**Background**

A plant hire company rents small cranes to glazing contractors. Its customers hang façade panes and shop windows, and now handle them with slings and many hands. The company wants a glass vacuum lifter that hangs below the crane hook. It expects to take 200 a year. Lifters come back dirty, go out again the next day, and are used by people who have had an hour's instruction.

**Goals**

- Lift panes of up to 600 kg that measure at least 1,600 x 750 mm, and shorter ones, down to 1,000 x 750 mm, of up to 200 kg. Panes may be bowed by 5 mm.
- Let one person tilt the pane by hand from upright to flat, and turn it endlessly in its own plane, at any weight. It must lock upright, flat and at two or more angles between, and at each quarter turn.
- A pane gripped 100 mm off centre must not turn by itself.
- Grip a centred pane with twice its weight at the vacuum where the warning sounds, and still do so after any single fault in the vacuum system.
- Hold for 5 minutes after a power failure. The warning must work without mains for a 12-hour shift.
- Releasing the pane must take two separate actions.

**Constraints**

- Hook: 2 t shackle. An upright or flat pane at full load hangs within 6 degrees of true.
- Supply: 220 V, 50 Hz, single phase; motor rating 180 W.
- Mass up to 110 kg.
- With the pane upright, the lifter reaches no more than 420 mm from the glass, to work between scaffold and façade. It doesn't stick out past the ends of a 1,600 mm pane.
- Outdoor sites, with rain and grit. The glass is wiped clean and dry before gripping.
- EN 13155 applies.
- Price to the hire company: 6,000 euros at most.

# The design

**What the pane asks of the grip**

600 kg weighs 5,886 N. Upright, only friction holds it. I take 0.5 for rubber on dry glass, so twice the weight needs 2 x 5,886 / 0.5 = 23.5 kN of suction. The warning is set at 60 kPa.

A pad that seals at 300 mm pulls 0.0707 m² x 60 kPa = 4.24 kN. Six give 25.4 kN. They form two circuits of three: one outer pad and the two inner pads of the other side. Each trio surrounds the hub, with its centre only 9 mm off, so a pane on one circuit stays balanced.

| Choice | Taken | Rejected, and why |
|---|---|---|
| Pads | six, 305 mm | Four of 353 mm: after a fault two are left on one line, and the pane can tip about it |
| Vacuum to the turning frame | hollow spindle and rotary union | Hose loop: winds up, so no endless turning |
| Tilt | pinned hinge | Powered drive: the pump already takes the whole motor rating of 180 W |
| Pump | shaft across the mast | Shaft outward: 212 mm to the mast's front + 231 mm of pump = 443 mm, over 420 |
| Arms | 50 x 50 x 4 tube | 40 x 40 x 3: 175 MPa, so 351 at twice the load, against a yield of 355 |

**Six arms and two pane sizes**

The outer pads stand 557.5 mm from the hub. The inner four stand at 347 mm, on arms at 32.5 degrees. All six cover 1,420 x 678 mm. With the outer two shut off by ball valves, the rest cover 890 x 678 mm.

When one circuit carries everything, its outer pad takes 5,886 x 293 / 850 = 2.03 kN. At the index disc's edge that bends the long arm with 2.03 kN x 412 mm = 836 N m, or 85 MPa.

Each pad slides 10 mm on a sprung stem to follow a bowed pane. Rubber ribs back the glass, and channels across them spread the vacuum.

**Turning without winding up**

The spindle runs in two 32008 tapered roller bearings, back to back. An upright pane bends it with 5,886 N x 155 mm = 912 N m at the rear shoulder: 146 MPa in a 40 mm seat with a 12 mm bore. This stress reverses as the pane turns, so the shoulder has a ground fillet. The rear bearing sees about 24 kN, against a static rating near 70 kN.

A pane 100 mm off centre puts 589 N m on the rotation lock, 4.8 kN on its pin at 122 mm. No motor turns the frame.

The long arms end at 722 mm. The hook plate's overhang starts about 760 mm above the hub, so they pass below it.

**A tilt that is locked, not balanced**

The pivot is 182 mm from the lips' plane, so an upright pane turns it with 5,886 N x 182 mm = 1,071 N m. The lock pin, at 80 mm, takes 13.4 kN. It bends over about 7 mm: 94 N m, or 236 MPa in tempered 42CrMo4.

Each mast cheek runs between two plates, so both pivots are in double shear. The five lock holes are 22.5 degrees apart. Stops lie just past both end holes, so the pin always finds them.

Nobody can hold 1,071 N m by hand, or draw the pin under it. A heavy pane must be tilted by the crane with its lower edge set down.

The hook plate has four 22 mm eyes. The one nearest the glass is for an upright pane, the farthest for a flat one.

**Keeping the grip when something fails**

Each circuit has a check valve and a 1.7 litre reserve. From 70 to 60 kPa a reserve can take in 1.7 x 0.1 = 0.17 litre of free air before the warning sounds. The bought 180 W vane pump moves 4 m³/h (1.1 l/s), enough to empty both reserves in some seconds. Switching it off doesn't release the pane.

One yoke moves both slide valves, and a sprung catch must be pulled first. The yoke also switches on the alarm. Three vacuum switches in series watch both circuits and the pump line. The alarm rides on the turning frame with its own battery, so it needs no slip ring. On watch it lasts 1,000 mAh / 10 mA = 100 h.

**Plates, tubes and turned pieces for 200 a year**

| Pieces | Material | Process and what it asks |
|---|---|---|
| Mast, arms | S355 | Sawn tube; the arms' bush seats are reamed after welding |
| Hook plate, cheeks, fork, discs | S355 | Laser cut; tenons locate the fork |
| Hub boss | S355 | Turned; bearing seats bored after welding |
| Spindle | 42CrMo4 | Turned; seats and pilot ground |
| Lock pins, levers | 42CrMo4 | Turned and hardened |
| Bushes | phosphor bronze | Turned |
| Handle, reserves | S235 | Sawn, laser cut, welded |
| Cover | S235 | Laser cut, painted yellow |
| Pad plates | aluminium 6061 | Laser cut, drilled, tapped |
| Pad seals | NBR | Compression moulded onto the plates; the one moulding tool, for 1,200 a year |
| Valve and pump brackets | S355 | Laser cut and bent |

Bought: pump, filter, union, valves, gauges, switches, bearings, enclosures, fittings and fasteners.

**Hoses and cables**

The main hose runs from the filter through the mast and round the carrier disc to the union. Behind the spindle a tee feeds both circuits. Mains enters the mast's side near the top, leaves its front below the cap, and passes a two-pole isolator and a fuse to the motor. Earth has its own stud.

**Assembly and service**

1. Weld and finish mast, carrier and frame; press in bushes and bearing cups.
2. Put in the lock pins from inside, then shim and bolt the carrier to the mast.
3. Screw the spindle to the frame and press on the rear cone. Fit reserves, valves, alarm, pads and cover.
4. Pass the spindle through the hub. Add front cone, cap, tab washer and nut; set the play and fold the tab.
5. Fit union, handle, pump, hoses and cables; test for leaks and under load.

The pump and switch box come off the mast on one bracket with two bolts, once the hose and the mains cable are undone. One bolt frees a pad's stem.

**Check against the brief**

- Twice the weight, centred pane: by calculation 4.3 flat, met. Upright 2.16 (25.4 x 0.5 / 5.89), not yet shown: it needs a friction of about 0.46, and 0.5 is assumed. Locked at 22.5 degrees, the pane slides and also pulls off the pads: 25.4 x 0.5 / (5.89 x (0.924 + 0.5 x 0.383)) = 1.93, narrowly **missed**. The friction is to be tested.
- The same after one fault: flat 2.16, and 2.09 at the outer pad, met if the switches open by 57.5 kPa (60 x 2 / 2.09), a tolerance still to be specified; upright 1.08 and at 22.5 degrees 0.97, **missed**. Upright, that is enough to set the pane down, no more, and only with that friction of 0.46; at 22.5 degrees the pane can slip. For this and the miss above, either circuit alone must pull 2 x 5.89 x (0.924 + 0.5 x 0.383) / 0.5 = 26.3 kN, so each pad needs at least 26.3 / 3 / 60 = 0.146 m², and more if the friction proves lower: oblong pads in a new layout, at a cost in mass. Four of them fill 0.58 m² of the smallest pane's 0.75 m², so their fit there and under the hub's hoses is to be checked. None of the changes asked for in this list is in the model below yet, and those to pads, turning and tilt hold up its release.
- Pane sizes: met, 1,420 x 678 mm of pads on 1,600 x 750 mm and 890 x 678 mm on 1,000 x 750 mm. On a small pane a fault leaves two pads on one side. I estimate that their suction holds 230 kg, so twice 200 kg is **missed** there too. Even 200 kg bends each stem with 287 N m, or about 370 MPa, past the 305 MPa yield of normalised C45. The new pad layout must hold 400 kg there on either circuit, stems included: as drawn, the tipping pane would bend each with 3.92 kN x 293 mm / 2 = 574 N m, too much for 20 mm of steel.
- 100 mm off centre: the lock holds, with about 80 MPa in its pin (4.8 kN x 6.5 mm), but the shortest panes leave the pads only 90 mm (1,600 mm pane) or 55 mm (1,000 mm pane) of room to shift lengthwise. Upright, the worst pad's friction margin falls to about 1.7, and hands can't control the turn at full weight. A self-locking worm gear with a hand crank must turn the frame and hold it while the pin is out.
- Turning by hand: met for a centred pane, as the bearings resist with about 0.002 x 43 kN x 20 mm = 1.7 N m. Tilting by hand at any weight: **missed**. A self-locking screw with a hand crank must tilt the carrier, and the hook point must shift with it, as a shackle can't change eyes under load.
- Lock positions: met, five tilt angles and four quarter turns.
- Bow of 5 mm: met for gripping, 10 mm of float. How evenly the pads then share the load is to be tested.
- Five minutes without power: to be tested.
- Warning without mains for 12 h: met by calculation with a charged battery. A mains failure makes the alarm sound, which draws up to 70 mA, so the lithium pack lasts 1,000 / 70 = 14.3 h. A nickel block of nearly the same size holds 200 mAh and may last only 2.9 h. The pack charges overnight at 200 mA, and is replaced once it holds less than 70 mA x 12 h = 840 mAh. What it holds in frost is to be tested.
- Two actions to release: met, pulling the catch and sliding the yoke.
- Hanging within 6 degrees: about 4 by estimate, to be tested.
- Shackle, 220 V and 180 W: met. A 2 t shackle's 16 mm pin fits the 22 mm eyes, and the bought motor has those ratings.
- Mass: met as drawn, 95 kg of 110 kg. The larger pads add at least 6 x 1.9 kg x (0.146 / 0.0707 - 1) = 12 kg, which leaves at most 3 kg for both hand drives and the shifting hook point. That is likely too little, so other parts must be lightened.
- Reach from the glass: met as drawn, 379 mm; the new pads and both hand drives must make do with the 41 mm left. Length: met along the arms, 1,444 mm of 1,600 mm; the arms do stick out past a 1,000 mm pane. With a 1,600 mm pane on end, the hook plate stands 831 - 800 = 31 mm past it: **missed**. The mast head must come down, unless the buyer, still to be asked, excepts the hook point.
- Rain and grit: screens, strainers, felt rings and a sealed switch box are fitted. Open sound slots may let rain into the alarm box, so a waterproof membrane is glued behind them; its seal and the alarm's loudness through it are to be tested. The pump motor, the vacuum switches and the alarm's box, test button and charge socket have no protection class yet; all must be specified for rain or covered.
- EN 13155: the missed grip cases are open, and proof loading is to come.
- Price: not costed. Cut plates and stock tube serve it; the larger pads, both hand drives and the shifting hook point add to it and must be costed too.

design.py (build123d, millimetres) builds the pieces and their assembly, and ends with product, the parts list, where each made piece names the folder of its shop programs. Its other words: bodies: what moves as one, the first standing still; joins: how the copies of a body hold; joints: a tree, each at 0 in the pose drawn; stops: copies that meet at the end of a range; followers: pushed along until they touch; springs: their two ends; cables: drawn only; order: each copy with the way it comes from, and how far; show: about six seconds of the product at work; stands: false if it is held, hung or bolted down; mounted: what a wall, door or bench holds; set: formed after fitting; carries: the load of its use; yearly: how many are made in a year; spec: the ratings, loads, sizes and flows of such a product; drives: what moves each axis; tools: tool points with their payload. Part 1 of 4:

FILE: design.py
"""Six-pad glass vacuum lifter, 600 kg: mains pump, two vacuum circuits, hand tilt and endless hand rotation.

Places are given as (across, up, depth) from the middle of the hub, with depth from the glass toward the operator.
"""
import math

from build123d import *


HUB_HEIGHT = 380.7
ACROSS, UP, OUT = Vector(1, 0, 0), Vector(0, 1, 0), Vector(0, 0, 1)

# Fits and threads
RUNNING, PRESS, WELD_GAP = 0.05, 0.05, 0.3
BUSH_PLAY = 0.1  # a pressed bush closes by about 0.04 of this
G14, G38, PIPE_PITCH = 13.157, 16.662, 1.337  # ISO 228 G1/4 and G3/8
G14_DRILL, G38_DRILL = 11.8, 15.25
PITCH = {3: 0.5, 4: 0.7, 5: 0.8, 6: 1, 8: 1.25, 10: 1.5, 12: 1.75}
CLEAR = {3: 3.4, 4: 4.5, 5: 5.5, 6: 6.6, 8: 9, 10: 11, 12: 13}
GLAND_THREAD, GLAND_PITCH, GLAND_LENGTH = 16, 1.5, 25  # M16 x 1.5
PANEL_PLAY, STUD_LENGTH = 0.3, 16
STUD_FLANGE, STUD_FLANGE_T, STUD_HOLE = {5: 6.5, 8: 9}, 1, {5: 7.5, 8: 11}  # ISO 13918 PT; the holes clear flange and weld

# Pads
PAD_D, PAD_FLOAT = 305, 10
PLATE_D, PLATE_T, PLATE_FACE = 266, 10, 19
PLATE_BACK = PLATE_FACE + PLATE_T
PORT_R, PAD_SCREW, PAD_SINK_D = 92, 12, 27
RIM_WALL, RIM_LAP, RIM_LAP_T, LIP_TIP = 3, 5, 2.5, 2.5
SKIN_FACE, SKIN_BORE = 16.5, 30
RIB_RADII, RIB_W, RIB_FACE, RIB_DRAFT = (24, 50, 76, 108, 126), 8, 12, 0.5  # the glass rests on these; the last is the safety ring
CHANNELS, CHANNEL_W = 8, 6  # they cross every rib, so that the vacuum reaches the lip
SCREEN_D, SCREEN_T, SCREEN_SEAT_D = 18, 2, 17.4  # keeps grit out of the port
STEM_D, STEM_FLANGE_D, STEM_FLANGE_T, STEM_COLLAR_D = 20, 44, 5, 23.5
STEM_TAP, STEM_DRILL, O_RING_SEAT_D, O_RING_SEAT = 26, 31, 18.5, 1.5  # seat for an O-ring 14 x 2
BUSH_D, BUSH_FLANGE_D, BUSH_FLANGE_T = 24, 32, 3
STOP_WASHER_D, STOP_WASHER_T = 28, 3
PAD_SPRING = dict(wire=2.5, outer=30, active_coils=3, free_length=38)

# Frame
ARM, ARM_WALL, ARM_CORNER, ARM_BACK, ARM_ROOT = 50, 4, 6, 66, 90
ARM_FRONT, ARM_MID = ARM_BACK + ARM, ARM_BACK + ARM / 2
LONG_ARM_END, SHORT_ARM_END, ARM_ANGLE = 722, 513, 32.5
OUTER_PAD_R, INNER_PAD_R = 557.5, 347
RIGHT, LEFT = 0, 180
UPPER_RIGHT, UPPER_LEFT, LOWER_LEFT, LOWER_RIGHT = ARM_ANGLE, 180 - ARM_ANGLE, 180 + ARM_ANGLE, -ARM_ANGLE
# Each pad: its arm, its radius, where its port lies and where the hose leaves it
PADS = [(RIGHT, OUTER_PAD_R, -60, 172), (LEFT, OUTER_PAD_R, 82, 0), (UPPER_RIGHT, INNER_PAD_R, -58, -88),
        (UPPER_LEFT, INNER_PAD_R, -121, 0), (LOWER_LEFT, INNER_PAD_R, 90, 0), (LOWER_RIGHT, INNER_PAD_R, 90, 180)]
STEM_LENGTH = ARM_FRONT - PLATE_BACK
STEM_COLLAR = ARM_BACK - BUSH_FLANGE_T - PAD_FLOAT - PLATE_BACK
PAD_SPRING_FITTED = ARM_BACK - BUSH_FLANGE_T - PLATE_BACK - STEM_FLANGE_T
PLATE_12, PLATE_10, PLATE_15 = 12, 10, 15
INDEX_D, RING_D, RING_BORE, RING_T = 290, 280, 170, 6
LOCK_R, LOCK_ANGLE, LOCK_GAP, INDEX_HOLES = 122, -27, 2, 4
LOCK_HOLE = 16.8  # takes up the tolerances of two weldments and the play of the joint between them

# Cover
COVER_T, COVER_BACK, COVER_BORE = 3, 139, 312
COVER_SCREWS = [(UPPER_RIGHT, 248), (UPPER_LEFT, 279), (LOWER_LEFT, 244), (LOWER_RIGHT, 241)]
COVER_SCREW, SPACER_D, COVER_EYE, COVER_EYE_D = 6, 16, (219, -139), 7
# Corners as (x, y, radius), anticlockwise from the lower end of the gap in the ring
COVER_OUTLINE = [(23, -110, 0), (24, -249, 12), (138, -264, 120), (190, -226, 120), (226, -181, 0), (254, -193, 6), (273, -157, 22),
                 (319, -164, 5), (371, -47, 14), (208, -6, 25), (180, 88, 20), (292, 157, 0), (216, 270, 40), (150, 286, 60), (10, 238, 200),
                 (-197, 277, 20), (-273, 202, 8), (-266, 166, 22), (-307, 151, 8), (-342, 40, 400), (-340, -112, 130), (-299, -160, 8),
                 (-269, -166, 20), (-260, -204, 5), (-100, -89, 0)]

# Reserves, along and beside the right-hand short arms
TANK_W, TANK_H, TANK_WALL, TANK_CORNER, TANK_LENGTH = 160, 80, 3, 6, 160
TANK_END_T, TANK_AT, TANK_MID = 5, 278, 97
TANK_PORTS, TANK_STUDS, TANK_STUD = (328, 290), (225, 315), 8  # inlet and outlet
PORT_BOSS_D, PORT_BOSS_H, PORT_SPIGOT_D, SOCKET_HOLE = 22, 12, 18, 22
TANK_DRAIN = 215  # in the wall that is lowest when the lifter lies on its pads
SHELL_LENGTH = TANK_LENGTH - 2 * TANK_END_T

# Hub
DISC_D, DISC_BACK = 300, ARM_FRONT + PLATE_12 + LOCK_GAP
DISC_FRONT = DISC_BACK + PLATE_12
BOSS_D, BOSS_SPIGOT_D, BOSS_FRONT, BOSS_WAIST_D = 84, 80, 214, 60
BEARING_D, BEARING_OD, BEARING_T, CUP_T = 40, 68, 19, 14.5  # ISO 355 tapered roller bearing 32008
REAR_SEAT_D, FRONT_SEAT_D = BEARING_D + 0.02, BEARING_D - 0.02  # m5 for the cone that is pressed on, g6 for the one that the nut moves
CUP_SEAT_D, SHANK_D = BEARING_OD - 0.03, 39  # N7; the shank is relieved between the seats
PILOT_HOLE = 50  # centres the index disc on the spindle
PILOT_D = PILOT_HOLE - RUNNING
BEARING_CORNER, PILOT_RELIEF_R = 1, 3  # the spindle bends to and fro as it turns, so both its shoulders have round roots
FELT_BORE, FELT_T, FELT_SEAT_D, FELT_ROOM = 68, 4, 70, 3  # a ring at each end of the boss, squeezed a quarter
BOSS_BACK = ARM_FRONT + PLATE_12 + FELT_ROOM
REAR_BEARING, FRONT_BEARING = BOSS_BACK, BOSS_FRONT - BEARING_T
NIPPLE_DEPTH, NIPPLE_THREAD = 178, 6  # DIN 71412 A, M6 x 1
FLANGE_D, FLANGE_T, FLANGE_PCD, FLANGE_SCREW, FLANGE_SCREWS = 100, 12, 78, 10, 6
SPINDLE_BACK, SPINDLE_FRONT, SPINDLE_BORE = ARM_FRONT - FLANGE_T, 240, 12
NOSE_THREAD, NOSE_PITCH, NOSE_RELIEF_D, NOSE_RELIEF = 36, 1.5, 33.6, 4  # M36 x 1.5
PIPE_TAP, PIPE_DRILL = 13, 17
CAP_D, CAP_T, CAP_HUB_D, CAP_HUB_T = 80, 6, 50, 1
CAP_FRONT = BOSS_FRONT + CAP_HUB_T + CAP_T
KEYWAY_W, KEYWAY_FLOOR, TAB_WASHER_T, TONGUE_PLAY = 6, 15, 1.5, 0.3
NUT_AF, NUT_BACK = 70, CAP_FRONT + TAB_WASHER_T
NUT_T = SPINDLE_FRONT - NUT_BACK
UNION_ANGLE, UNION_PORT_X, UNION_PORT_Z = 215, 30, 28

# Tilt joint
PIVOT_DEPTH, PIVOT_UP, PIVOT_D, TILT_RANGE = 182, 80, 20, 90
TILT_STOPS = (-1, 90.5)  # they lie beyond the end holes, so that the pin always finds its hole
TILT_LOCK_R, SECTOR_R, SECTOR_HOLES = 80, 98, 5
MAST_W, MAST_H, MAST_WALL, MAST_CORNER, MAST_FOOT, MAST_TOP = 120, 60, 4, 6, 236, 762
MAST_BACK, MAST_FRONT = PIVOT_DEPTH - MAST_H / 2, PIVOT_DEPTH + MAST_H / 2
CHEEK_IN, CHEEK_OUT = MAST_W / 2, MAST_W / 2 + PLATE_12
FORK_GAP, SHIM_D, SHIM_T = 3, 28, 1.4  # DIN 988 shims, chosen at assembly to leave 0.2 a side, take up the stock's tolerances
SECTOR_OUT, LUG_IN = CHEEK_IN - FORK_GAP, CHEEK_OUT + FORK_GAP
STOP_IN = (CHEEK_IN + CHEEK_OUT - PLATE_10) / 2
# Tenons locate the fork in the disc and are plug welded from its back, so that no fillet lies in a cheek's way
TENON, SECTOR_TENON, LUG_TENON, STOP_TENON = 8, (58, 118), (26, 100), (-25, 15)
SECTOR_FOOT, LUG_R, LUG_FOOT = 48, 30, (12, 120)
CHEEK_BACK, CHEEK_FRONT, CHEEK_TOP, CHEEK_END_R = 150, 218, 322, 32
TAB_LOW, TAB_HIGH, STOP_END, STOP_CORNER = 112, 128, 228, 2
TAB_FACE = DISC_FRONT + (TAB_HIGH - STOP_CORNER / 2 - PIVOT_UP) * math.tan(math.radians(-TILT_STOPS[0]))
STOP_UP = PIVOT_UP - (CHEEK_FRONT - PIVOT_DEPTH) - (STOP_END - STOP_CORNER - PIVOT_DEPTH) * math.tan(math.radians(TILT_STOPS[1] - TILT_RANGE))
HORN_END, HORN_LOW, HORN_HIGH, HORN_NOTCH, HORN_NOTCH_W = 280, 176, 216, 257, 16
TILT_BUSH_FLANGE_D, TILT_BUSH_FLANGE_T, TILT_BUSH_LENGTH = 34, 1.4, 5.8
SLEEVE_BORE, SLEEVE_LENGTH = 12.5, LUG_IN - SECTOR_OUT + 2 * PLATE_10 + 0.2
EYE_D, LOW_EYE, LOW_LUG_TOP = 22, (176, 200), 228  # for the pin of a 2 t shackle
GUSSET_T, GUSSET_W, GUSSET_AT, GUSSET_ROOT, GUSSET_LEAN = 10, 50, 159, 27, 68
GUSSET_LENGTH = (SECTOR_FOOT - BOSS_D / 2 * math.sin(math.radians(GUSSET_ROOT))) / math.sin(math.radians(GUSSET_LEAN))

# Lock plungers, along their own axis from the outer face of the plate that carries them
LOCK_PIN_D, LOCK_STEM_D, LOCK_LIFT, LOCK_NOSE = 16, 12, 12, 14
LOCK_TIP = -(PLATE_12 + LOCK_GAP + PLATE_10)
HOUSING_D, HOUSING_COLLAR_D, HOUSING_COLLAR, HOUSING_SPIGOT_D, HOUSING_END = 30, 38, 4, 28, 66
HOUSING_REAMED, SPRING_ROOM_D, WEB_START, WEB_END, HOUSING_MOUTH_D = 30, 15.7, 40, 44, 20
LOCK_BUSH_D, LOCK_BUSH_FLANGE_D, LOCK_BUSH_FLANGE_T, LOCK_BUSH_PRESS = 14, 15, 1, 0.03  # guides the stem beside the cam
SPRING_SEAT = WEB_START - LOCK_BUSH_FLANGE_T
OIL_HOLES, OIL_HOLE_D = (37, 48), 3
LEVER_D, LEVER_AT, LEVER_R, LEVER_THREAD, LEVER_THREAD_LENGTH = 8, 51, 98, 6, 10
LEVER_RELIEF_D, LEVER_RELIEF, KNOB_D, KNOB_FLAT = 4.6, 2, 25, 11
LEVER_HEEL, LEVER_GROOVE_D, LEVER_GROOVE, LEVER_SCREW, LEVER_SCREW_LENGTH = 9, 7, 5.5, 5, 8
CAM_LOW, CAM_RAMP, CAM_BLEND = LEVER_AT - LEVER_D / 2, (7, -11), 6
CAM_NOTCH = 1  # the lever parks in it
CAM_RISE = LOCK_LIFT + CAM_NOTCH
LOCK_STEM_END, LOCK_STEM_ROOT, LOCK_CAP_END, LEVER_REST = 63, 0.8, 65, 231
LOCK_SPRING = dict(wire=1.2, outer=15, active_coils=5, free_length=38)

# Mast head
HOOK_TOP, HOOK_EYES, HOOK_EYE_UP, HOOK_BACK, HOOK_FRONT = 831, (70, 105, 159, 213), 799, 43, 238
HOOK_LEG, HOOK_LEG_END = 12, 645
MAST_CAP_W, MAST_CAP_H, MAST_CAP_T, CAP_GUSSET_H = 138, 76, 5, 24
MAST_CAP_TOP = MAST_TOP + MAST_CAP_T
SOCKET_D, SOCKET_WALL, SOCKET_LENGTH, SOCKET_UP, SOCKET_DEPTH, SOCKET_EYE_R = 22, 2, 124, 573, 236, 21
COLLAR_D, COLLAR_T, COLLAR_AT, COLLAR_SCREW = 34, 12, 50, 6
# D-size cut-out in the mast's right side, as (depth, up): plug and lead stay out of the arms' sweep and below the shackle
INLET_AT, INLET_D, INLET_SCREWS = (176, 740), 24, ((-9.5, 12), (9.5, -12))
GROMMET_AT, GROMMET_HOLE_D = (21, 746), 14
HOSE_HOLE_D, HOSE_HOLE_UP = 20, 348

# Pump, bracket and switch box
BRACKET_T, BRACKET_BEND, BRACKET_W, BRACKET_FOOT, SHELF_TOP = 5, 7.5, 112, 246, 380
SHELF_ACROSS, SHELF_END, SHELF_NECK = (-68, 72), 345, 226
BRACKET_BOLTS = [(-38, 272), (38, 272)]
PUMP_AXIS_H, PUMP_DEPTH = 63, 285  # IEC frame 63
PUMP_UP = SHELF_TOP + PUMP_AXIS_H
PUMP_BOLTS = [(along, side) for along in (-20, 60) for side in (-50, 50)]  # IEC frame 63: holes of 7 on 80 x 100
FOOT_T, FOOT_W = 8, 120
MOTOR_D, MOTOR_ENDS, STATOR_D, FIN_R, SHIELD_T = 104, (-29, 74), 90, 60, 10
COWL_SCREWS, COWL_SCREW_AT = (115, 235, 355), 85
PUMP_END, PUMP_BLOCK_TOP, PUMP_INLET, PUMP_EXHAUST = -82, 60, (-20, -70), (10, -63)
VANE_ROTOR_D, VANE_LENGTH, VANES, PUMP_OFFSET = 48, 46, 4, 4
TERMINAL_BOX, TERMINAL_AT, TERMINAL_TOP, TERMINAL_SCREWS, TERMINAL_GLAND = 70, 9, 85, 52, (-4, 70)
FILTER_LENGTH, FILTER_BOWL_AT, FILTER_INLET_AT, FILTER_H = 38, 23, 28, 28
BOX_WALL, BOX_LID = 2.5, 10
SWITCH_BOX, SWITCH_BOX_UP = (136, 45, 60), 345.5
SWITCH_LID_SCREWS, SWITCH_GLAND_Z = [(-60, 15), (60, -15)], 30
SWITCH_BOX_STUDS, EARTH_AT, FUSE_AT, FUSE_BOSS = (-46, 46), 30, -30, 10
ISOLATOR_AT, ISOLATOR_BODY, ISOLATOR_PLATE = 6, (44, 34, 34), (48, 40, 4)
ISOLATOR_SCREWS = [(x, y) for x in (-18, 18) for y in (-13, 13)]
LIVE_POLE, NEUTRAL_POLE = -8, 8  # each runs straight across the isolator, from its supply terminal to its load terminal

# Handle
STUB, STUB_WALL, STUB_CORNER, STUB_UP, HANDLE_FRONT = 40, 3, 5, -122, 280
SLEEVE, SLEEVE_WALL, SLEEVE_CORNER = 45, 2, 4
HANDLE_DEPTH, STEM_TOP, STEM_END = HANDLE_FRONT - SLEEVE / 2, STUB_UP - SLEEVE / 2, -300
BAR_D, BAR_WALL, BAR_LENGTH, BAR_UP, GRIP_D, GRIP_BORE, GRIP_LENGTH, GRIP_END = 25, 2, 444, -274, 31, 24.2, 108, 3

# Slide valves, along and beside the lower left arm
VALVE_SIDES, VALVE_DEPTH, VALVE_ROOT, VALVE_LENGTH, VALVE_HEX, VALVE_TRAVEL = (58, 102), 112, 270, 80, 14, 10
SPOOL_D, SLIDER_D, SLIDER_SCREW_R = 18, 40, 16.8
SLIDER_START, SLIDER_END = VALVE_HEX + VALVE_TRAVEL, VALVE_LENGTH - VALVE_HEX
SHEET_T, SHEET_BEND = 3, 3
VALVE_PLATE_T, VALVE_PLATE_BEND, VALVE_STUDS = 4, 4, (222, 248)
CATCH_ALONG, CATCH_DEPTH, CATCH_SIDE, CATCH_TAB_W = 306, 78, 78, 20
CATCH_THREAD, CATCH_THREAD_LENGTH, CATCH_PIN_D, CATCH_STROKE, CATCH_HOLE_D, YOKE_HOLE_D = 10, 17, 5, 5, 6.2, 27
ARMING_ALONG, ARMING_LENGTH, ARMING_PIN_D, ARMING_PRESS, ARMING_STROKE = 285, 28, 6, 0.7, 1.5
GAUGE_D, GAUGE_STEM, GAUGE_FILL_D = 63, 41, 6
GAUGE_TOP = GAUGE_STEM + GAUGE_D / 2 - 1

# Fittings and hoses
HOSE_D, FITTING_AF, FITTING_THREAD, FITTING_BORE = 13, 17, 9, 7
TAIL_MOUTH, ELBOW_RISE, ELBOW_ARM, ELBOW_MOUTH, HOSE_SOCKET = 26, 16, 14, 30, 6
EXTENSION, CHECK_LENGTH, TAP_LENGTH, TEE_RUN, TEE_AT, TEE_BRANCH = 20, 45, 40, 26, 13, 23
BARB_D, BARB_LENGTH, BARB_ROOT, WING_CLAMP_AT = 8.6, 24, 8, 13
PUMP_TIE = (-114, 380, 249)  # holds the pump's hose and cable together
SPINDLE_TEE_HEAD, PUMP_SWITCH_ANGLE = 34, 25
MANIFOLD, MANIFOLD_AT, MANIFOLD_BORE, MANIFOLD_BORE_Y = (100, 40, 25), 112, 8.5, -5
MANIFOLD_PORTS, MANIFOLD_SCREWS, PORT_TAP, PORT_DRILL = (-18, 18), [(-32, 11), (32, 11)], 11.5, 14
CLIP_ARM, CLIP_RISE, CHEEK_CLIP, DISC_CLIP, DISC_CLIP_ANGLE, TIE_AT = 14, 8, (196, 236), (104, -6), -26, 376

# Cables and alarm
MAINS_D, CORE_D, SIGNAL_D, LEAD_D, TWIN_PITCH = 8, 2.4, 3.5, 1.4, 4.6
ALARM_BOX, ALARM_AT = (85, 62, 45), (257, 57)
ALARM_LID_SCREWS, ALARM_BOX_STUDS = [(-35.5, 24), (35.5, -24)], [(3, -22), (3, 22)]
ALARM_GLANDS, ALARM_JACK, ALARM_TEST = [(-13, 16), (10, 27)], (25, -19), (25, 18)
WINDOW, WINDOW_AT = (44, 22, 1.5), (-2, -1)
MEMBRANE = (36, 19, 0.3)  # covers the sound slots from inside
BOARD, BOARD_CORNER, BOARD_AT, BOARD_Z, BOARD_HOLES = (54, 44, 1.6), 2, 3, 27, (46, 36)
BATTERY, BATTERY_AT = (53, 26.5, 17.5), 12  # two lithium cells of 8 x 25 x 50, one on the other
# The board's plugs: battery, arming switch, charger, both circuits' vacuum switches, test button and the pump's vacuum switch
BOARD_PLUGS = {"J1": (-21, -8), "J2": (-21, 8), "J3": (12, -17.5), "J4": (-13, -17.5), "J5": (-3, -17.5), "J6": (12, 17.5), "J7": (-13, 17.5)}
# JST series and ways, with the leads on the outer two: plugs are alike only where their leads can change places without harm
PLUG_KINDS = {"J1": ("XH", 2), "J3": ("PH", 4), **dict.fromkeys(("J2", "J6"), ("PH", 3)), **dict.fromkeys(("J4", "J5", "J7"), ("PH", 2))}
PLUG_PITCH = {"PH": 2, "XH": 2.5}


# ---------------------------------------------------------------- Features used by many pieces

def polar(radius, angle):
    return Vector(radius, 0, 0).rotate(Axis.Z, angle)


def barrel(d, z0, z1, mode=Mode.ADD):
    """A cylinder on the Z axis."""
    rod(d, (0, 0, z0), (0, 0, z1), mode)


def rod(d, start, end, mode=Mode.ADD):
    """A cylinder between two points."""
    way = Vector(end) - Vector(start)
    with Locations(Plane(Vector(start), z_dir=way).location):
        Cylinder(d / 2, way.length, align=(Align.CENTER, Align.CENTER, Align.MIN), mode=mode)


def bore(d, start, end):
    rod(d, start, end, Mode.SUBTRACT)


def block(xs, ys, zs, mode=Mode.ADD):
    """A box between two values on each axis."""
    with Locations(tuple(sum(span) / 2 for span in (xs, ys, zs))):
        Box(*(abs(b - a) for a, b in (xs, ys, zs)), mode=mode)


def blind_hole(d, mouth, way, depth):
    """A drilled hole that ends in the drill's 118 degree point."""
    floor = Vector(mouth) + Vector(way) * depth
    bore(d, mouth, floor)
    with Locations(Plane(floor, z_dir=way).location):
        Cone(d / 2, 0, d / 2 / math.tan(math.radians(59)), align=(Align.CENTER, Align.CENTER, Align.MIN), mode=Mode.SUBTRACT)


def holes(d, *spots):
    """Round holes in the sketch."""
    with Locations(*spots):
        Circle(d / 2, mode=Mode.SUBTRACT)


def rounded_outline(*corners, mode=Mode.ADD):
    """A polygon in the sketch, from corners (x, y) or (x, y, radius)."""
    spots = [Vector(c[0], c[1]) for c in corners]
    face = Face(Wire.make_polygon(spots))
    for spot, corner in zip(spots, corners):
        if len(corner) > 2 and corner[2]:
            face = face.fillet_2d(corner[2], [face.vertices().sort_by_distance(spot)[0]])
    add(face if face.normal_at().Z > 0 else -face, mode=mode)


def round_corner(sketch, spot, radius):
    fillet(sketch.vertices().sort_by_distance(Vector(spot))[0], radius)


def lead_in(part, size, *rims):
    """Chamfers the round edges on the Z axis that are given as (diameter, z)."""
    circles = part.edges().filter_by(GeomType.CIRCLE)
    chamfer([e for e in circles for d, z in rims if abs(2 * e.radius - d) < 0.005 and (e.arc_center - Vector(0, 0, z)).length < 0.005], size)


def hexagon(af, z0, z1, mode=Mode.ADD):
    """A hexagon on the Z axis, with flats toward Y."""
    with BuildSketch(Plane.XY.offset(z0), mode=Mode.PRIVATE) as section:
        RegularPolygon(af / 2, 6, major_radius=False)
    extrude(section.sketch, amount=z1 - z0, mode=mode)


def spun(*corners, mode=Mode.ADD):
    """Revolves an outline of (radius, z) corners about the Z axis."""
    with BuildSketch(Plane.XZ, mode=Mode.PRIVATE) as half:
        rounded_outline(*corners)
    revolve(half.sketch, axis=Axis.Z, mode=mode)


def box_section(w, h, wall, corner, plane=Plane.XY):
    with BuildSketch(plane, mode=Mode.PRIVATE) as section:
        RectangleRounded(w, h, corner)
        RectangleRounded(w - 2 * wall, h - 2 * wall, corner - wall, mode=Mode.SUBTRACT)
    return section.sketch


def bent_strip(corners, thickness, radius, z0, z1):
    """A strip of sheet from z0 to z1, bent along a middle line through the corners."""
    with BuildSketch(Plane.XY.offset(z0), mode=Mode.PRIVATE) as section:
        with BuildLine():
            FilletPolyline(*corners, radius=radius + thickness / 2)
        trace(line_width=thickness)
    extrude(section.sketch, amount=z1 - z0, dir=(0, 0, 1))


# ---------------------------------------------------------------- Mast. Side plates are drawn with x = depth and y = up.

def make_mast_tube():
    """Along Z, which is up; X is across and the operator's side is -Y."""
    front = -MAST_H / 2
    with BuildPart() as tube:
        extrude(box_section(MAST_W, MAST_H, MAST_WALL, MAST_CORNER, Plane.XY.offset(MAST_FOOT)), amount=MAST_TOP - MAST_FOOT)
        for x, up in BRACKET_BOLTS:
            bore(CLEAR[8], (x, front, up), (x, 0, up))
        bore(HOSE_HOLE_D, (-MAST_W / 2, 0, HOSE_HOLE_UP), (MAST_W / 2, 0, HOSE_HOLE_UP))
        x, up = GROMMET_AT
        bore(GROMMET_HOLE_D, (x, front, up), (x, 0, up))
        y, up = PIVOT_DEPTH - INLET_AT[0], INLET_AT[1]
        bore(INLET_D, (MAST_W / 2, y, up), (0, y, up))
        for dy, dz in INLET_SCREWS:
            bore(3, (MAST_W / 2, y + dy, up + dz), (0, y + dy, up + dz))
    return tube.part


def make_hook_plate():
    """A fork over the mast, with four eyes: the one nearest the glass is for an upright pane, the farthest for a flat one."""
    back, front = MAST_BACK - HOOK_LEG, MAST_FRONT + HOOK_LEG
    slot_back, slot_front = MAST_BACK - WELD_GAP / 2, MAST_FRONT + WELD_GAP / 2
    low, high = SOCKET_UP - SOCKET_EYE_R, SOCKET_UP + SOCKET_EYE_R
    with BuildPart() as plate:
        with BuildSketch():
            rounded_outline((HOOK_BACK, HOOK_TOP, 30), (HOOK_BACK, MAST_CAP_TOP, 30), (98, MAST_CAP_TOP, 40), (back, 756, 16),
                            (back, HOOK_LEG_END, 8), (slot_back, HOOK_LEG_END), (slot_back, MAST_CAP_TOP), (slot_front, MAST_CAP_TOP),
                            (slot_front, low), (SOCKET_DEPTH + SOCKET_EYE_R, low, 20), (SOCKET_DEPTH + SOCKET_EYE_R, high - 4, 16),
                            (front, high + 12, 12), (front, 750, 20), (HOOK_FRONT, 768, 20), (HOOK_FRONT, HOOK_TOP, 22))
            holes(EYE_D, *[(depth, HOOK_EYE_UP) for depth in HOOK_EYES])
            holes(SOCKET_D + WELD_GAP, (SOCKET_DEPTH, SOCKET_UP))
        extrude(amount=PLATE_15)
    return plate.part


def make_mast_cap():
    with BuildPart() as cap:
        with BuildSketch():
            RectangleRounded(MAST_CAP_W, MAST_CAP_H, 3)
            with GridLocations(0, MAST_CAP_H, 1, 2):
                Rectangle(PLATE_15 + WELD_GAP, MAST_CAP_H - MAST_H, mode=Mode.SUBTRACT)
        extrude(amount=MAST_CAP_T)
    return cap.part


def make_cap_gusset():
    reach = (MAST_CAP_W - MAST_W) / 2 - 1
    with BuildPart() as gusset:
        with BuildSketch():
            rounded_outline((0, 0), (0, -CAP_GUSSET_H), (3, -CAP_GUSSET_H), (reach, -3), (reach, 0))
        extrude(amount=MAST_CAP_T)
    return gusset.part


def cheek_outline():
    """The tab at the back meets the disc just past upright; the straight front edge meets the stop just past flat."""
    end = PIVOT_UP - CHEEK_END_R
    notch_back, notch_front, notch_floor = HORN_NOTCH - HORN_NOTCH_W / 2, HORN_NOTCH + HORN_NOTCH_W / 2, HORN_LOW + 14
    with BuildSketch(mode=Mode.PRIVATE) as outline:
        rounded_outline((MAST_BACK, CHEEK_TOP, 3), (MAST_BACK, 137, 4), (TAB_FACE, TAB_HIGH, STOP_CORNER), (TAB_FACE, TAB_LOW, STOP_CORNER),
                        (CHEEK_BACK, 104, 4), (CHEEK_BACK, end, CHEEK_END_R), (PIVOT_DEPTH + CHEEK_END_R + 0.5, end, CHEEK_END_R),
                        (PIVOT_DEPTH + CHEEK_END_R + 0.5, 92, 10), (CHEEK_FRONT, 102, 10), (CHEEK_FRONT, 130, 10),
                        (234, 150, 20), (234, HORN_LOW, 8), (HORN_END, HORN_LOW, 16),
                        (HORN_END, HORN_HIGH, 8), (notch_front, HORN_HIGH, 3), (notch_front, notch_floor, 7), (notch_back, notch_floor, 7),
                        (notch_back, HORN_HIGH, 3), (CHEEK_FRONT, HORN_HIGH, 10), (CHEEK_FRONT, CHEEK_TOP, 3))
        holes(BUSH_D, (PIVOT_DEPTH, PIVOT_UP))
    return outline.sketch


def make_left_cheek():
    with BuildPart() as cheek:
        with BuildSketch():
            add(cheek_outline())
            holes(HOUSING_SPIGOT_D + WELD_GAP, (PIVOT_DEPTH, PIVOT_UP + TILT_LOCK_R))
        extrude(amount=PLATE_12)
    return cheek.part


def make_right_cheek():
    with BuildPart() as cheek:
        with BuildSketch():
            add(cheek_outline())
            holes(5, CHEEK_CLIP)
        extrude(amount=PLATE_12)
    return cheek.part


def make_bar_socket():
    """Takes the optional upper handlebar."""
    with BuildPart() as socket:
        with BuildSketch():
            Circle(SOCKET_D / 2)
            holes(SOCKET_D - 2 * SOCKET_WALL, (0, 0))
        extrude(amount=SOCKET_LENGTH)
    return socket.part


def make_socket_collar():
    with BuildPart() as collar:
        barrel(COLLAR_D, 0, COLLAR_T)
        barrel(SOCKET_D + 0.2, 0, COLLAR_T, Mode.SUBTRACT)
        lead_in(collar, 0.8, (COLLAR_D, 0), (COLLAR_D, COLLAR_T))
        bore(COLLAR_SCREW, (0, 0, COLLAR_T / 2), (COLLAR_D / 2, 0, COLLAR_T / 2))
    return collar.part


def make_pump_bracket():
    """X is across, Y up, and Z runs out from the mast's face."""
    shelf = SHELF_TOP - BRACKET_T
    neck, end = SHELF_NECK - MAST_FRONT, SHELF_END - MAST_FRONT
    with BuildPart() as bracket:
        with BuildSketch(Plane.YZ):
            rounded_outline((BRACKET_FOOT, 0), (SHELF_TOP, 0, BRACKET_BEND + BRACKET_T), (SHELF_TOP, neck), (shelf, neck),
                            (shelf, BRACKET_T, BRACKET_BEND), (BRACKET_FOOT, BRACKET_T))
        extrude(amount=BRACKET_W / 2, both=True)
        with BuildSketch(Plane.XZ.offset(-SHELF_TOP)):
            rounded_outline((SHELF_ACROSS[0], neck, 4), (SHELF_ACROSS[1], neck, 4), (SHELF_ACROSS[1], end, 6), (SHELF_ACROSS[0], end, 6))
        extrude(amount=BRACKET_T)
        for along, side in PUMP_BOLTS:
            bore(CLEAR[6], (along, shelf, PUMP_DEPTH + side - MAST_FRONT), (along, SHELF_TOP, PUMP_DEPTH + side - MAST_FRONT))
        with BuildSketch():
            with Locations(*BRACKET_BOLTS):
                Circle(CLEAR[8] / 2)
        extrude(amount=BRACKET_T, mode=Mode.SUBTRACT)
    return bracket.part


# ---------------------------------------------------------------- Tilting carrier

def tenon(span):
    """On the foot of a side plate."""
    with Locations((DISC_FRONT - TENON / 2, sum(span) / 2)):
        Rectangle(TENON, span[1] - span[0])


def make_carrier_disc():
    with BuildPart() as disc:
        with BuildSketch():
            Circle(DISC_D / 2)
            holes(BOSS_SPIGOT_D + WELD_GAP, (0, 0))
            holes(HOUSING_SPIGOT_D + WELD_GAP, polar(LOCK_R, LOCK_ANGLE))
            holes(5, DISC_CLIP)
            for inner, (low, high), sides in ((SECTOR_OUT - PLATE_10, SECTOR_TENON, (1, -1)), (LUG_IN, LUG_TENON, (1, -1)), (STOP_IN, STOP_TENON, (1,))):
                with Locations(*[(side * (inner + PLATE_10 / 2), (low + high) / 2) for side in sides]):
                    Rectangle(PLATE_10 + WELD_GAP, high - low + WELD_GAP, mode=Mode.SUBTRACT)
        extrude(amount=PLATE_12)
    return disc.part


def make_hub_boss():
    """Seats for two bearings 32008; Z is the depth. It stands back in the disc's hole, which then holds the felt ring."""
    with BuildPart() as boss:
        barrel(BOSS_SPIGOT_D, BOSS_BACK, DISC_FRONT)
        barrel(BOSS_D, DISC_FRONT, BOSS_FRONT)
        barrel(BOSS_WAIST_D, BOSS_BACK, BOSS_FRONT, Mode.SUBTRACT)
        for start in (REAR_BEARING, FRONT_BEARING):
            barrel(CUP_SEAT_D, start, start + BEARING_T, Mode.SUBTRACT)
        lead_in(boss, 1, (BOSS_SPIGOT_D, BOSS_BACK), (BOSS_D, BOSS_FRONT), (CUP_SEAT_D, BOSS_BACK), (CUP_SEAT_D, BOSS_FRONT))
        bore(NIPPLE_THREAD, (0, 0, NIPPLE_DEPTH), (-BOSS_D / 2, 0, NIPPLE_DEPTH))
    return boss.part


def sector_holes():
    """They lead by the pin's play, so that the frame hangs plumb when its weight lies on the pin."""
    step, lead = TILT_RANGE / (SECTOR_HOLES - 1), math.degrees((LOCK_HOLE - LOCK_PIN_D) / 2 / TILT_LOCK_R)
    return [Vector(PIVOT_DEPTH, PIVOT_UP) + polar(TILT_LOCK_R, k * step + lead) for k in range(SECTOR_HOLES)]


def make_tilt_sector():
    top = PIVOT_UP + SECTOR_R
    with BuildPart() as sector:
        with BuildSketch():
            rounded_outline((DISC_FRONT, SECTOR_FOOT), (PIVOT_DEPTH + SECTOR_R, SECTOR_FOOT, 24), (PIVOT_DEPTH + SECTOR_R, top, SECTOR_R),
                            (156, top, 8), (156, 138, 6), (DISC_FRONT, 138))
            tenon(SECTOR_TENON)
            holes(PIVOT_D, (PIVOT_DEPTH, PIVOT_UP))
            holes(LOCK_HOLE, *sector_holes())
        extrude(amount=PLATE_10)
    return sector.part


def make_pivot_lug():
    with BuildPart() as lug:
        with BuildSketch():
            with BuildLine():
                nose = CenterArc((PIVOT_DEPTH, PIVOT_UP), LUG_R, -54, 134)
                Polyline(nose @ 1, (DISC_FRONT, LUG_FOOT[1]), (DISC_FRONT, LUG_FOOT[0]), nose @ 0)
            make_face()
            tenon(LUG_TENON)
            holes(PIVOT_D, (PIVOT_DEPTH, PIVOT_UP))
        extrude(amount=PLATE_10)
    return lug.part


def make_low_hook_lug():
    """The low hook point, for work under a lintel with the mast tilted away."""
    with BuildPart() as lug:
        with BuildSketch():
            rounded_outline((DISC_FRONT, BOSS_D / 2), (206, BOSS_D / 2), (206, LOW_LUG_TOP, 24), (CHEEK_BACK, LOW_LUG_TOP, 22),
                            (CHEEK_BACK, DISC_D / 2 - 2, 4), (DISC_FRONT, DISC_D / 2 - 6))
            holes(EYE_D, LOW_EYE)
        extrude(amount=PLATE_15)
    return lug.part


def make_hub_gusset():
    with BuildPart() as gusset:
        with BuildSketch():
            Rectangle(GUSSET_LENGTH, GUSSET_W, align=Align.MIN)
        extrude(amount=GUSSET_T)
    return gusset.part


def make_tilt_stop():
    with BuildPart() as stop:
        with BuildSketch():
            rounded_outline((DISC_FRONT, -35), (150, -35, 6), (STOP_END, STOP_UP - 16, 8), (STOP_END, STOP_UP, STOP_CORNER), (DISC_FRONT, STOP_UP))
            tenon(STOP_TENON)
        extrude(amount=PLATE_10)
    return stop.part


def make_tilt_sleeve():
    with BuildPart() as sleeve:
        barrel(PIVOT_D - BUSH_PLAY, 0, SLEEVE_LENGTH)
        barrel(SLEEVE_BORE, 0, SLEEVE_LENGTH, Mode.SUBTRACT)
        lead_in(sleeve, 0.8, (PIVOT_D - BUSH_PLAY, 0), (PIVOT_D - BUSH_PLAY, SLEEVE_LENGTH))
    return sleeve.part


def flanged_bush(flange_d, flange_t, length, outside=BUSH_D + PRESS, inside=PIVOT_D, edge=0.5):
    """The flange lies below z = 0."""
    with BuildPart() as bush:
        barrel(flange_d, -flange_t, 0)
        barrel(outside, 0, length)
        barrel(inside, -flange_t, length, Mode.SUBTRACT)
        lead_in(bush, edge, (outside, length), (inside, length), (inside, -flange_t))
    return bush.part


def make_tilt_bush():
    return flanged_bush(TILT_BUSH_FLANGE_D, TILT_BUSH_FLANGE_T, TILT_BUSH_LENGTH)


# ---------------------------------------------------------------- Lock plungers, the same for tilt and rotation

def cam_corners():
    """The face that the lever climbs, as (x, z, radius): a land at each end and a ramp between."""
    return [(HOUSING_D / 2 + 2, CAM_LOW), (CAM_RAMP[0], CAM_LOW, CAM_BLEND), (CAM_RAMP[1], CAM_LOW + CAM_RISE), (-HOUSING_D / 2 - 2, CAM_LOW + CAM_RISE)]


def make_lock_housing():
    """The lever lies along +X when locked and swings through +Y, over the crest, into its notch; the floor of the cut stops it at both ends."""
    with BuildPart() as housing:
        barrel(HOUSING_SPIGOT_D, -PLATE_12, 0)
        barrel(HOUSING_COLLAR_D, 0, HOUSING_COLLAR)
        barrel(HOUSING_D, HOUSING_COLLAR, HOUSING_END)
        barrel(LOCK_BUSH_D, -PLATE_12, HOUSING_END, Mode.SUBTRACT)
        barrel(SPRING_ROOM_D, -PLATE_12, WEB_START, Mode.SUBTRACT)
        barrel(LOCK_PIN_D, -PLATE_12, HOUSING_REAMED, Mode.SUBTRACT)
        barrel(HOUSING_MOUTH_D, WEB_END, HOUSING_END, Mode.SUBTRACT)
        lead_in(housing, 0.8, (HOUSING_SPIGOT_D, -PLATE_12), (HOUSING_D, HOUSING_END), (HOUSING_COLLAR_D, HOUSING_COLLAR))
        cam = cam_corners()
        with BuildSketch(Plane.XZ.offset(LEVER_D / 2)):
            rounded_outline(*cam, (cam[-1][0], HOUSING_END + 1), (cam[0][0], HOUSING_END + 1))
        extrude(amount=-HOUSING_D, mode=Mode.SUBTRACT)
        with BuildSketch(Plane.YZ):
            with Locations((0, LEVER_AT + LOCK_LIFT)):
                Circle(LEVER_D / 2)
                Rectangle(LEVER_D - 1, LEVER_D, mode=Mode.INTERSECT)
        extrude(amount=-HOUSING_D, mode=Mode.SUBTRACT)
        for z in OIL_HOLES:
            bore(OIL_HOLE_D, (0, 0, z), (0, HOUSING_D / 2, z))
    return housing.part


def make_lock_bush():
    """Pressed into the housing's web; the spring stands on its flange."""
    return flanged_bush(LOCK_BUSH_FLANGE_D, LOCK_BUSH_FLANGE_T, WEB_END - WEB_START, LOCK_BUSH_D + LOCK_BUSH_PRESS, LOCK_STEM_D, 0.3)


LEVER_HOLE, LEVER_SHANK = LEVER_D + 0.1, LEVER_R - KNOB_FLAT


def make_lock_pin():
    with BuildPart() as pin:
        barrel(LOCK_PIN_D - RUNNING, LOCK_TIP, LOCK_NOSE)
        barrel(LOCK_STEM_D - RUNNING, LOCK_NOSE, LOCK_STEM_END)
        shoulder = pin.edges().filter_by(GeomType.CIRCLE).filter_by_position(Axis.Z, LOCK_NOSE - 0.1, LOCK_NOSE + 0.1)
        fillet(shoulder.sort_by(SortBy.RADIUS)[0], LOCK_STEM_ROOT)
        lead_in(pin, 1, (LOCK_PIN_D - RUNNING, LOCK_TIP))
        lead_in(pin, 0.5, (LOCK_STEM_D - RUNNING, LOCK_STEM_END))
        bore(LEVER_HOLE, (-LOCK_STEM_D, 0, LEVER_AT), (LOCK_STEM_D, 0, LEVER_AT))
        barrel(LEVER_SCREW, LEVER_AT, LOCK_STEM_END, Mode.SUBTRACT)
    return pin.part


def make_lock_cap():
    """Carries the lever on both sides of the pin and keeps dirt out of the housing."""
    start, d = WEB_END + 0.5, HOUSING_MOUTH_D - 0.3
    with BuildPart() as cap:
        barrel(d, start, LOCK_CAP_END)
        barrel(LOCK_STEM_D, start, LOCK_STEM_END, Mode.SUBTRACT)
        barrel(CLEAR[LEVER_SCREW], start, LOCK_CAP_END, Mode.SUBTRACT)
        lead_in(cap, 0.6, (d, start), (d, LOCK_CAP_END))
        bore(LEVER_HOLE, (-d, 0, LEVER_AT), (d, 0, LEVER_AT))
    return cap.part


def make_lock_lever():
    """It passes right through cap and pin, whose axis is at z = 0; a set screw enters its groove."""
    with BuildPart() as lever:
        barrel(LEVER_D, -LEVER_HEEL, -LEVER_GROOVE / 2)
        barrel(LEVER_GROOVE_D, -LEVER_GROOVE / 2, LEVER_GROOVE / 2)
        barrel(LEVER_D, LEVER_GROOVE / 2, LEVER_SHANK)
        barrel(LEVER_RELIEF_D, LEVER_SHANK, LEVER_SHANK + LEVER_RELIEF)
        barrel(LEVER_THREAD, LEVER_SHANK + LEVER_RELIEF, LEVER_SHANK + LEVER_THREAD_LENGTH)
        lead_in(lever, 0.7, (LEVER_D, -LEVER_HEEL), (LEVER_THREAD, LEVER_SHANK + LEVER_THREAD_LENGTH))
    return lever.part


def coil(spring, fitted):
    with BuildPart() as tube:
        barrel(spring["outer"], 0, fitted)
        barrel(spring["outer"] - 2 * spring["wire"], 0, fitted, Mode.SUBTRACT)
    return tube.part


def make_lock_spring():
    return coil(LOCK_SPRING, SPRING_SEAT - LOCK_NOSE)


# ---------------------------------------------------------------- Handle

def make_handle_stub():
    at = HANDLE_DEPTH - DISC_FRONT
    with BuildPart() as stub:
        extrude(box_section(STUB, STUB, STUB_WALL, STUB_CORNER), amount=HANDLE_FRONT - DISC_FRONT)
        bore(CLEAR[8], (-STUB, 0, at), (STUB, 0, at))
    return stub.part


def make_handle_sleeve():
    with BuildPart() as sleeve:
        extrude(box_section(SLEEVE, SLEEVE, SLEEVE_WALL, SLEEVE_CORNER), amount=SLEEVE / 2, both=True)
        bore(CLEAR[8], (-SLEEVE, 0, 0), (SLEEVE, 0, 0))
    return sleeve.part


def make_handle_stem():
    at = STEM_TOP - BAR_UP
    with BuildPart() as stem:
        extrude(box_section(STUB, STUB, STUB_WALL, STUB_CORNER), amount=STEM_TOP - STEM_END)
        bore(BAR_D + WELD_GAP, (-STUB, 0, at), (STUB, 0, at))
    return stem.part


def make_handle_bar():
    with BuildPart() as bar:
        with BuildSketch():
            Circle(BAR_D / 2)
            holes(BAR_D - 2 * BAR_WALL, (0, 0))
        extrude(amount=BAR_LENGTH / 2, both=True)
    return bar.part


# ---------------------------------------------------------------- Rotating frame

def make_spindle():
    """Hollow, so that it carries the vacuum to the frame; Z is the depth."""
    nose = BOSS_FRONT - 1
    with BuildPart() as spindle:
        barrel(FLANGE_D, SPINDLE_BACK, ARM_FRONT)
        barrel(PILOT_D, ARM_FRONT, REAR_BEARING)
        barrel(REAR_SEAT_D, REAR_BEARING, REAR_BEARING + BEARING_T)
        barrel(SHANK_D, REAR_BEARING + BEARING_T, FRONT_BEARING - 1)
        barrel(FRONT_SEAT_D, FRONT_BEARING - 1, nose)
        barrel(NOSE_RELIEF_D, nose, nose + NOSE_RELIEF)
        barrel(NOSE_THREAD, nose + NOSE_RELIEF, SPINDLE_FRONT)
        shoulder = spindle.edges().filter_by(GeomType.CIRCLE).filter_by_position(Axis.Z, REAR_BEARING - 0.1, REAR_BEARING + 0.1)
        fillet(shoulder.sort_by(SortBy.RADIUS)[0], BEARING_CORNER)
        with Locations((0, 0, ARM_FRONT + PILOT_RELIEF_R)):
            Torus(PILOT_D / 2, PILOT_RELIEF_R, mode=Mode.SUBTRACT)
        lead_in(spindle, 1, (FLANGE_D, SPINDLE_BACK), (PILOT_D, REAR_BEARING), (FRONT_SEAT_D, nose), (NOSE_THREAD, SPINDLE_FRONT))
        barrel(SPINDLE_BORE, SPINDLE_BACK, SPINDLE_FRONT, Mode.SUBTRACT)
        for end, way in ((SPINDLE_BACK, 1), (SPINDLE_FRONT, -1)):
            blind_hole(G38_DRILL, (0, 0, end), (0, 0, way), PIPE_DRILL)
            barrel(G38, end, end + way * PIPE_TAP, Mode.SUBTRACT)
        with BuildSketch(Plane.XY.offset(SPINDLE_BACK)):
            with PolarLocations(FLANGE_PCD / 2, FLANGE_SCREWS):
                Circle(CLEAR[FLANGE_SCREW] / 2)
        extrude(amount=FLANGE_T, mode=Mode.SUBTRACT)
        with BuildSketch(Plane.XZ.offset(-KEYWAY_FLOOR)):
            SlotCenterPoint((0, SPINDLE_FRONT), (0, CAP_FRONT), KEYWAY_W)
        extrude(amount=-NOSE_THREAD / 2, mode=Mode.SUBTRACT)
    return spindle.part


def make_hub_cap():
    """Presses on the front bearing's cone and carries the felt ring that closes the boss."""
    with BuildPart() as cap:
        barrel(CAP_HUB_D, 0, CAP_HUB_T)
        barrel(FELT_SEAT_D, CAP_HUB_T, FELT_ROOM)
        barrel(CAP_D, FELT_ROOM, CAP_HUB_T + CAP_T)
        barrel(NOSE_THREAD + 0.2, 0, CAP_HUB_T + CAP_T, Mode.SUBTRACT)
        lead_in(cap, 0.8, (CAP_D, CAP_HUB_T + CAP_T), (NOSE_THREAD + 0.2, 0))
    return cap.part


def make_tab_washer(folded=True):
    """Its tongue lies in the spindle's keyway. Once the bearings' play is set, its rim is folded up against a flat of the nut."""
    fold = NUT_AF / 2 + TAB_WASHER_T
    with BuildPart() as washer:
        with BuildSketch():
            Circle(CAP_D / 2)
            holes(NOSE_THREAD + TONGUE_PLAY, (0, 0))
            with Locations((0, KEYWAY_FLOOR + TONGUE_PLAY)):
                Rectangle(KEYWAY_W - TONGUE_PLAY, KEYWAY_W, align=(Align.CENTER, Align.MIN))
        extrude(amount=TAB_WASHER_T)
        if folded:
            split(bisect_by=Plane.XZ.offset(fold), keep=Keep.BOTTOM)
            with BuildSketch(Plane.XZ.offset(fold)):
                with Locations((0, TAB_WASHER_T - fold)):
                    Circle(CAP_D / 2)
                with Locations((0, TAB_WASHER_T)):
                    Rectangle(CAP_D, CAP_D, align=(Align.CENTER, Align.MIN), mode=Mode.INTERSECT)
            extrude(amount=-TAB_WASHER_T)
    return washer.part


NUT_BEVEL = 4


def make_hub_nut():
    corner = NUT_AF / math.sqrt(3) + 0.5
    with BuildPart() as nut:
        hexagon(NUT_AF, 0, NUT_T)
        spun((0, 0), (corner, 0), (corner, NUT_T - NUT_BEVEL), (NUT_AF / 2 - 1, NUT_T), (0, NUT_T), mode=Mode.INTERSECT)
        barrel(NOSE_THREAD, 0, NUT_T, Mode.SUBTRACT)
    return nut.part


def make_index_disc():
    with BuildPart() as disc:
        with BuildSketch():
            Circle(INDEX_D / 2)
            holes(PILOT_HOLE, (0, 0))
            with PolarLocations(FLANGE_PCD / 2, FLANGE_SCREWS):
                Circle(FLANGE_SCREW / 2, mode=Mode.SUBTRACT)
            with PolarLocations(LOCK_R, INDEX_HOLES, LOCK_ANGLE):
                Circle(LOCK_HOLE / 2, mode=Mode.SUBTRACT)
        extrude(amount=PLATE_12)
    return disc.part


def make_back_ring():
    with BuildPart() as ring:
        with BuildSketch():
            Circle(RING_D / 2)
            holes(RING_BORE, (0, 0))
            holes(5, *[(x, side * (MANIFOLD_AT + y)) for x, y in MANIFOLD_SCREWS for side in (1, -1)])
        extrude(amount=RING_T)
    return ring.part


def arm_tube(end, pad):
    """Along X from the hub's middle, with the seat of a pad's bush along Z."""
    extrude(box_section(ARM, ARM, ARM_WALL, ARM_CORNER, Plane.YZ.offset(ARM_ROOT)), amount=end - ARM_ROOT)
    bore(BUSH_D, (pad, 0, -ARM), (pad, 0, ARM))

def make_long_arm():
    with BuildPart() as arm:
        arm_tube(LONG_ARM_END, OUTER_PAD_R)
    return arm.part


def make_short_arm():
    with BuildPart() as arm:
        arm_tube(SHORT_ARM_END, INNER_PAD_R)
    return arm.part


def make_tank_arm():
    """The reserve's studs come through the +Y wall; a socket reaches their nuts through the other."""
    with BuildPart() as arm:
        arm_tube(SHORT_ARM_END, INNER_PAD_R)
        for x in TANK_STUDS:
            bore(STUD_HOLE[TANK_STUD], (x, 0, 0), (x, ARM, 0))
            bore(SOCKET_HOLE, (x, 0, 0), (x, -ARM, 0))
    return arm.part


def make_cover_spacer():
    length = COVER_BACK - ARM_FRONT
    with BuildPart() as spacer:
        barrel(SPACER_D, 0, length)
        barrel(COVER_SCREW, 0, length, Mode.SUBTRACT)
        lead_in(spacer, 0.5, (SPACER_D, length))
    return spacer.part


def make_cover():
    with BuildPart() as cover:
        with BuildSketch() as outline:
            rounded_outline(*COVER_OUTLINE)
            holes(COVER_BORE, (0, 0))
            for end in (COVER_OUTLINE[0], COVER_OUTLINE[-1]):
                round_corner(outline, Vector(end[:2]).normalized() * COVER_BORE / 2, 6)
            holes(CLEAR[COVER_SCREW], *[polar(radius, angle) for angle, radius in COVER_SCREWS])
            holes(COVER_EYE_D, COVER_EYE)
        extrude(amount=COVER_T)
    return cover.part


def make_alarm_plate():
    """Welded behind the right long arm, about the middle of the alarm box."""
    with BuildPart() as plate:
        with BuildSketch():
            rounded_outline((-30, -ALARM_AT[1], 4), (36, -ALARM_AT[1], 4), (36, 31, 4), (-30, 31, 4))
        extrude(amount=SHEET_T)
    return plate.part


# ---------------------------------------------------------------- Reserves, 1.7 litres each

def make_tank_shell():
    with BuildPart() as shell:
        extrude(box_section(TANK_W, TANK_H, TANK_WALL, TANK_CORNER), amount=SHELL_LENGTH)
        bore(PORT_SPIGOT_D + WELD_GAP, (TANK_DRAIN - TANK_AT, 0, SHELL_LENGTH / 2), (TANK_DRAIN - TANK_AT, TANK_H / 2, SHELL_LENGTH / 2))
    return shell.part


def tank_end_outline():
    """It stands back from the shell's outside, to leave a corner for the weld."""
    RectangleRounded(TANK_W - TANK_WALL, TANK_H - TANK_WALL, TANK_CORNER - TANK_WALL / 2)


def make_tank_foot():
    with BuildPart() as foot:
        with BuildSketch():
            tank_end_outline()
        extrude(amount=TANK_END_T)
    return foot.part


def make_tank_head():
    with BuildPart() as head:
        with BuildSketch():
            tank_end_outline()
            holes(PORT_SPIGOT_D + WELD_GAP, *[(x - TANK_AT, 0) for x in TANK_PORTS])
        extrude(amount=TANK_END_T)
    return head.part


def make_port_boss():
    """Tapped G1/4."""
    with BuildPart() as boss:
        barrel(PORT_SPIGOT_D, -TANK_WALL, 0)
        barrel(PORT_BOSS_D, 0, PORT_BOSS_H)
        barrel(G14, -TANK_WALL, PORT_BOSS_H, Mode.SUBTRACT)
        lead_in(boss, 0.5, (PORT_SPIGOT_D, -TANK_WALL), (PORT_BOSS_D, PORT_BOSS_H))
    return boss.part


# ---------------------------------------------------------------- Pads

def make_pad_plate():
    """z = 0 is the vacuum side. The port is tapped G1/4."""
    with BuildPart() as plate:
        with BuildSketch():
            Circle(PLATE_D / 2)
            holes(G14, (PORT_R, 0))
        extrude(amount=PLATE_T)
        with Locations(Plane.YX):
            CounterSinkHole(CLEAR[PAD_SCREW] / 2, PAD_SINK_D / 2, counter_sink_angle=90)
    return plate.part


def pad_seal_back():
    """(radius, depth) from the lip's edge, over the rim that wraps the plate, to the plate's back."""
    lip, edge = PAD_D / 2, PLATE_D / 2
    rim, lap = edge + RIM_WALL, PLATE_BACK + RIM_LAP_T
    return [(lip, 0), (lip, 1), (rim, PLATE_FACE - 1), (rim, lap), (edge - RIM_LAP, lap), (edge - RIM_LAP, PLATE_BACK)]


def make_pad_seal():
    """Vulcanised onto the plate: a sealing lip, and a ribbed face that backs the glass and carries it by friction."""
    edge = PLATE_D / 2
    with BuildPart() as seal:
        for radius in RIB_RADII:
            inner, outer = radius - RIB_W / 2, radius + RIB_W / 2
            spun((inner, RIB_FACE), (outer, RIB_FACE), (outer + RIB_DRAFT, SKIN_FACE), (inner - RIB_DRAFT, SKIN_FACE))
        for k in range(CHANNELS):
            with BuildSketch(Plane.YZ.rotated((0, 0, k * 360 / CHANNELS))):
                with Locations((0, RIB_FACE)):
                    Trapezoid(CHANNEL_W, SKIN_FACE - RIB_FACE, math.degrees(math.atan2(SKIN_FACE - RIB_FACE, RIB_DRAFT)), align=(Align.CENTER, Align.MIN))
            extrude(amount=edge, mode=Mode.SUBTRACT)
        spun(*pad_seal_back(), (edge, PLATE_BACK), (edge, PLATE_FACE), (SKIN_BORE / 2, PLATE_FACE), (SKIN_BORE / 2, SKIN_FACE),
             (edge, SKIN_FACE), (PAD_D / 2 - LIP_TIP, 0))
        bore(SCREEN_SEAT_D, (PORT_R, 0, SKIN_FACE), (PORT_R, 0, PLATE_FACE))
    return seal.part


def make_pad_stem():
    """Its collar meets the bush when the pad is pressed right in."""
    with BuildPart() as stem:
        barrel(STEM_FLANGE_D, 0, STEM_FLANGE_T)
        barrel(STEM_COLLAR_D, STEM_FLANGE_T, STEM_COLLAR)
        barrel(STEM_D - BUSH_PLAY, STEM_COLLAR, STEM_LENGTH)
        lead_in(stem, 0.8, (STEM_D - BUSH_PLAY, STEM_LENGTH), (STEM_FLANGE_D, 0))
        for end, way in ((0, 1), (STEM_LENGTH, -1)):
            blind_hole(10.2, (0, 0, end), (0, 0, way), STEM_DRILL)
            barrel(PAD_SCREW, end, end + way * STEM_TAP, Mode.SUBTRACT)
        barrel(O_RING_SEAT_D, 0, O_RING_SEAT, Mode.SUBTRACT)
    return stem.part


def make_stem_bush():
    return flanged_bush(BUSH_FLANGE_D, BUSH_FLANGE_T, ARM - 0.5)


def make_stop_washer():
    with BuildPart() as washer:
        with BuildSketch():
            Circle(STOP_WASHER_D / 2)
            holes(CLEAR[PAD_SCREW], (0, 0))
        extrude(amount=STOP_WASHER_T)
    return washer.part


def make_pad_spring():
    return coil(PAD_SPRING, PAD_SPRING_FITTED)


# ---------------------------------------------------------------- Valve unit. X runs along the arm, Y beside it, Z is the depth.

BRACKET_TOE, BRACKET_WEB_END, CATCH_TAB_END = VALVE_STUDS[0] - 12, VALVE_SIDES[1] + 16, CATCH_ALONG + 12
CATCH_BAND = (CATCH_DEPTH - CATCH_TAB_W / 2, CATCH_DEPTH + CATCH_TAB_W / 2)
VALVE_BAND = (CATCH_BAND[1] + 4, VALVE_DEPTH + 20)
YOKE_GAP = 2
YOKE_AT, YOKE_TAB_SIDE, YOKE_TAB_END = VALVE_ROOT + SLIDER_END, CATCH_SIDE - SHEET_T - YOKE_GAP, ARMING_ALONG + VALVE_TRAVEL / 2
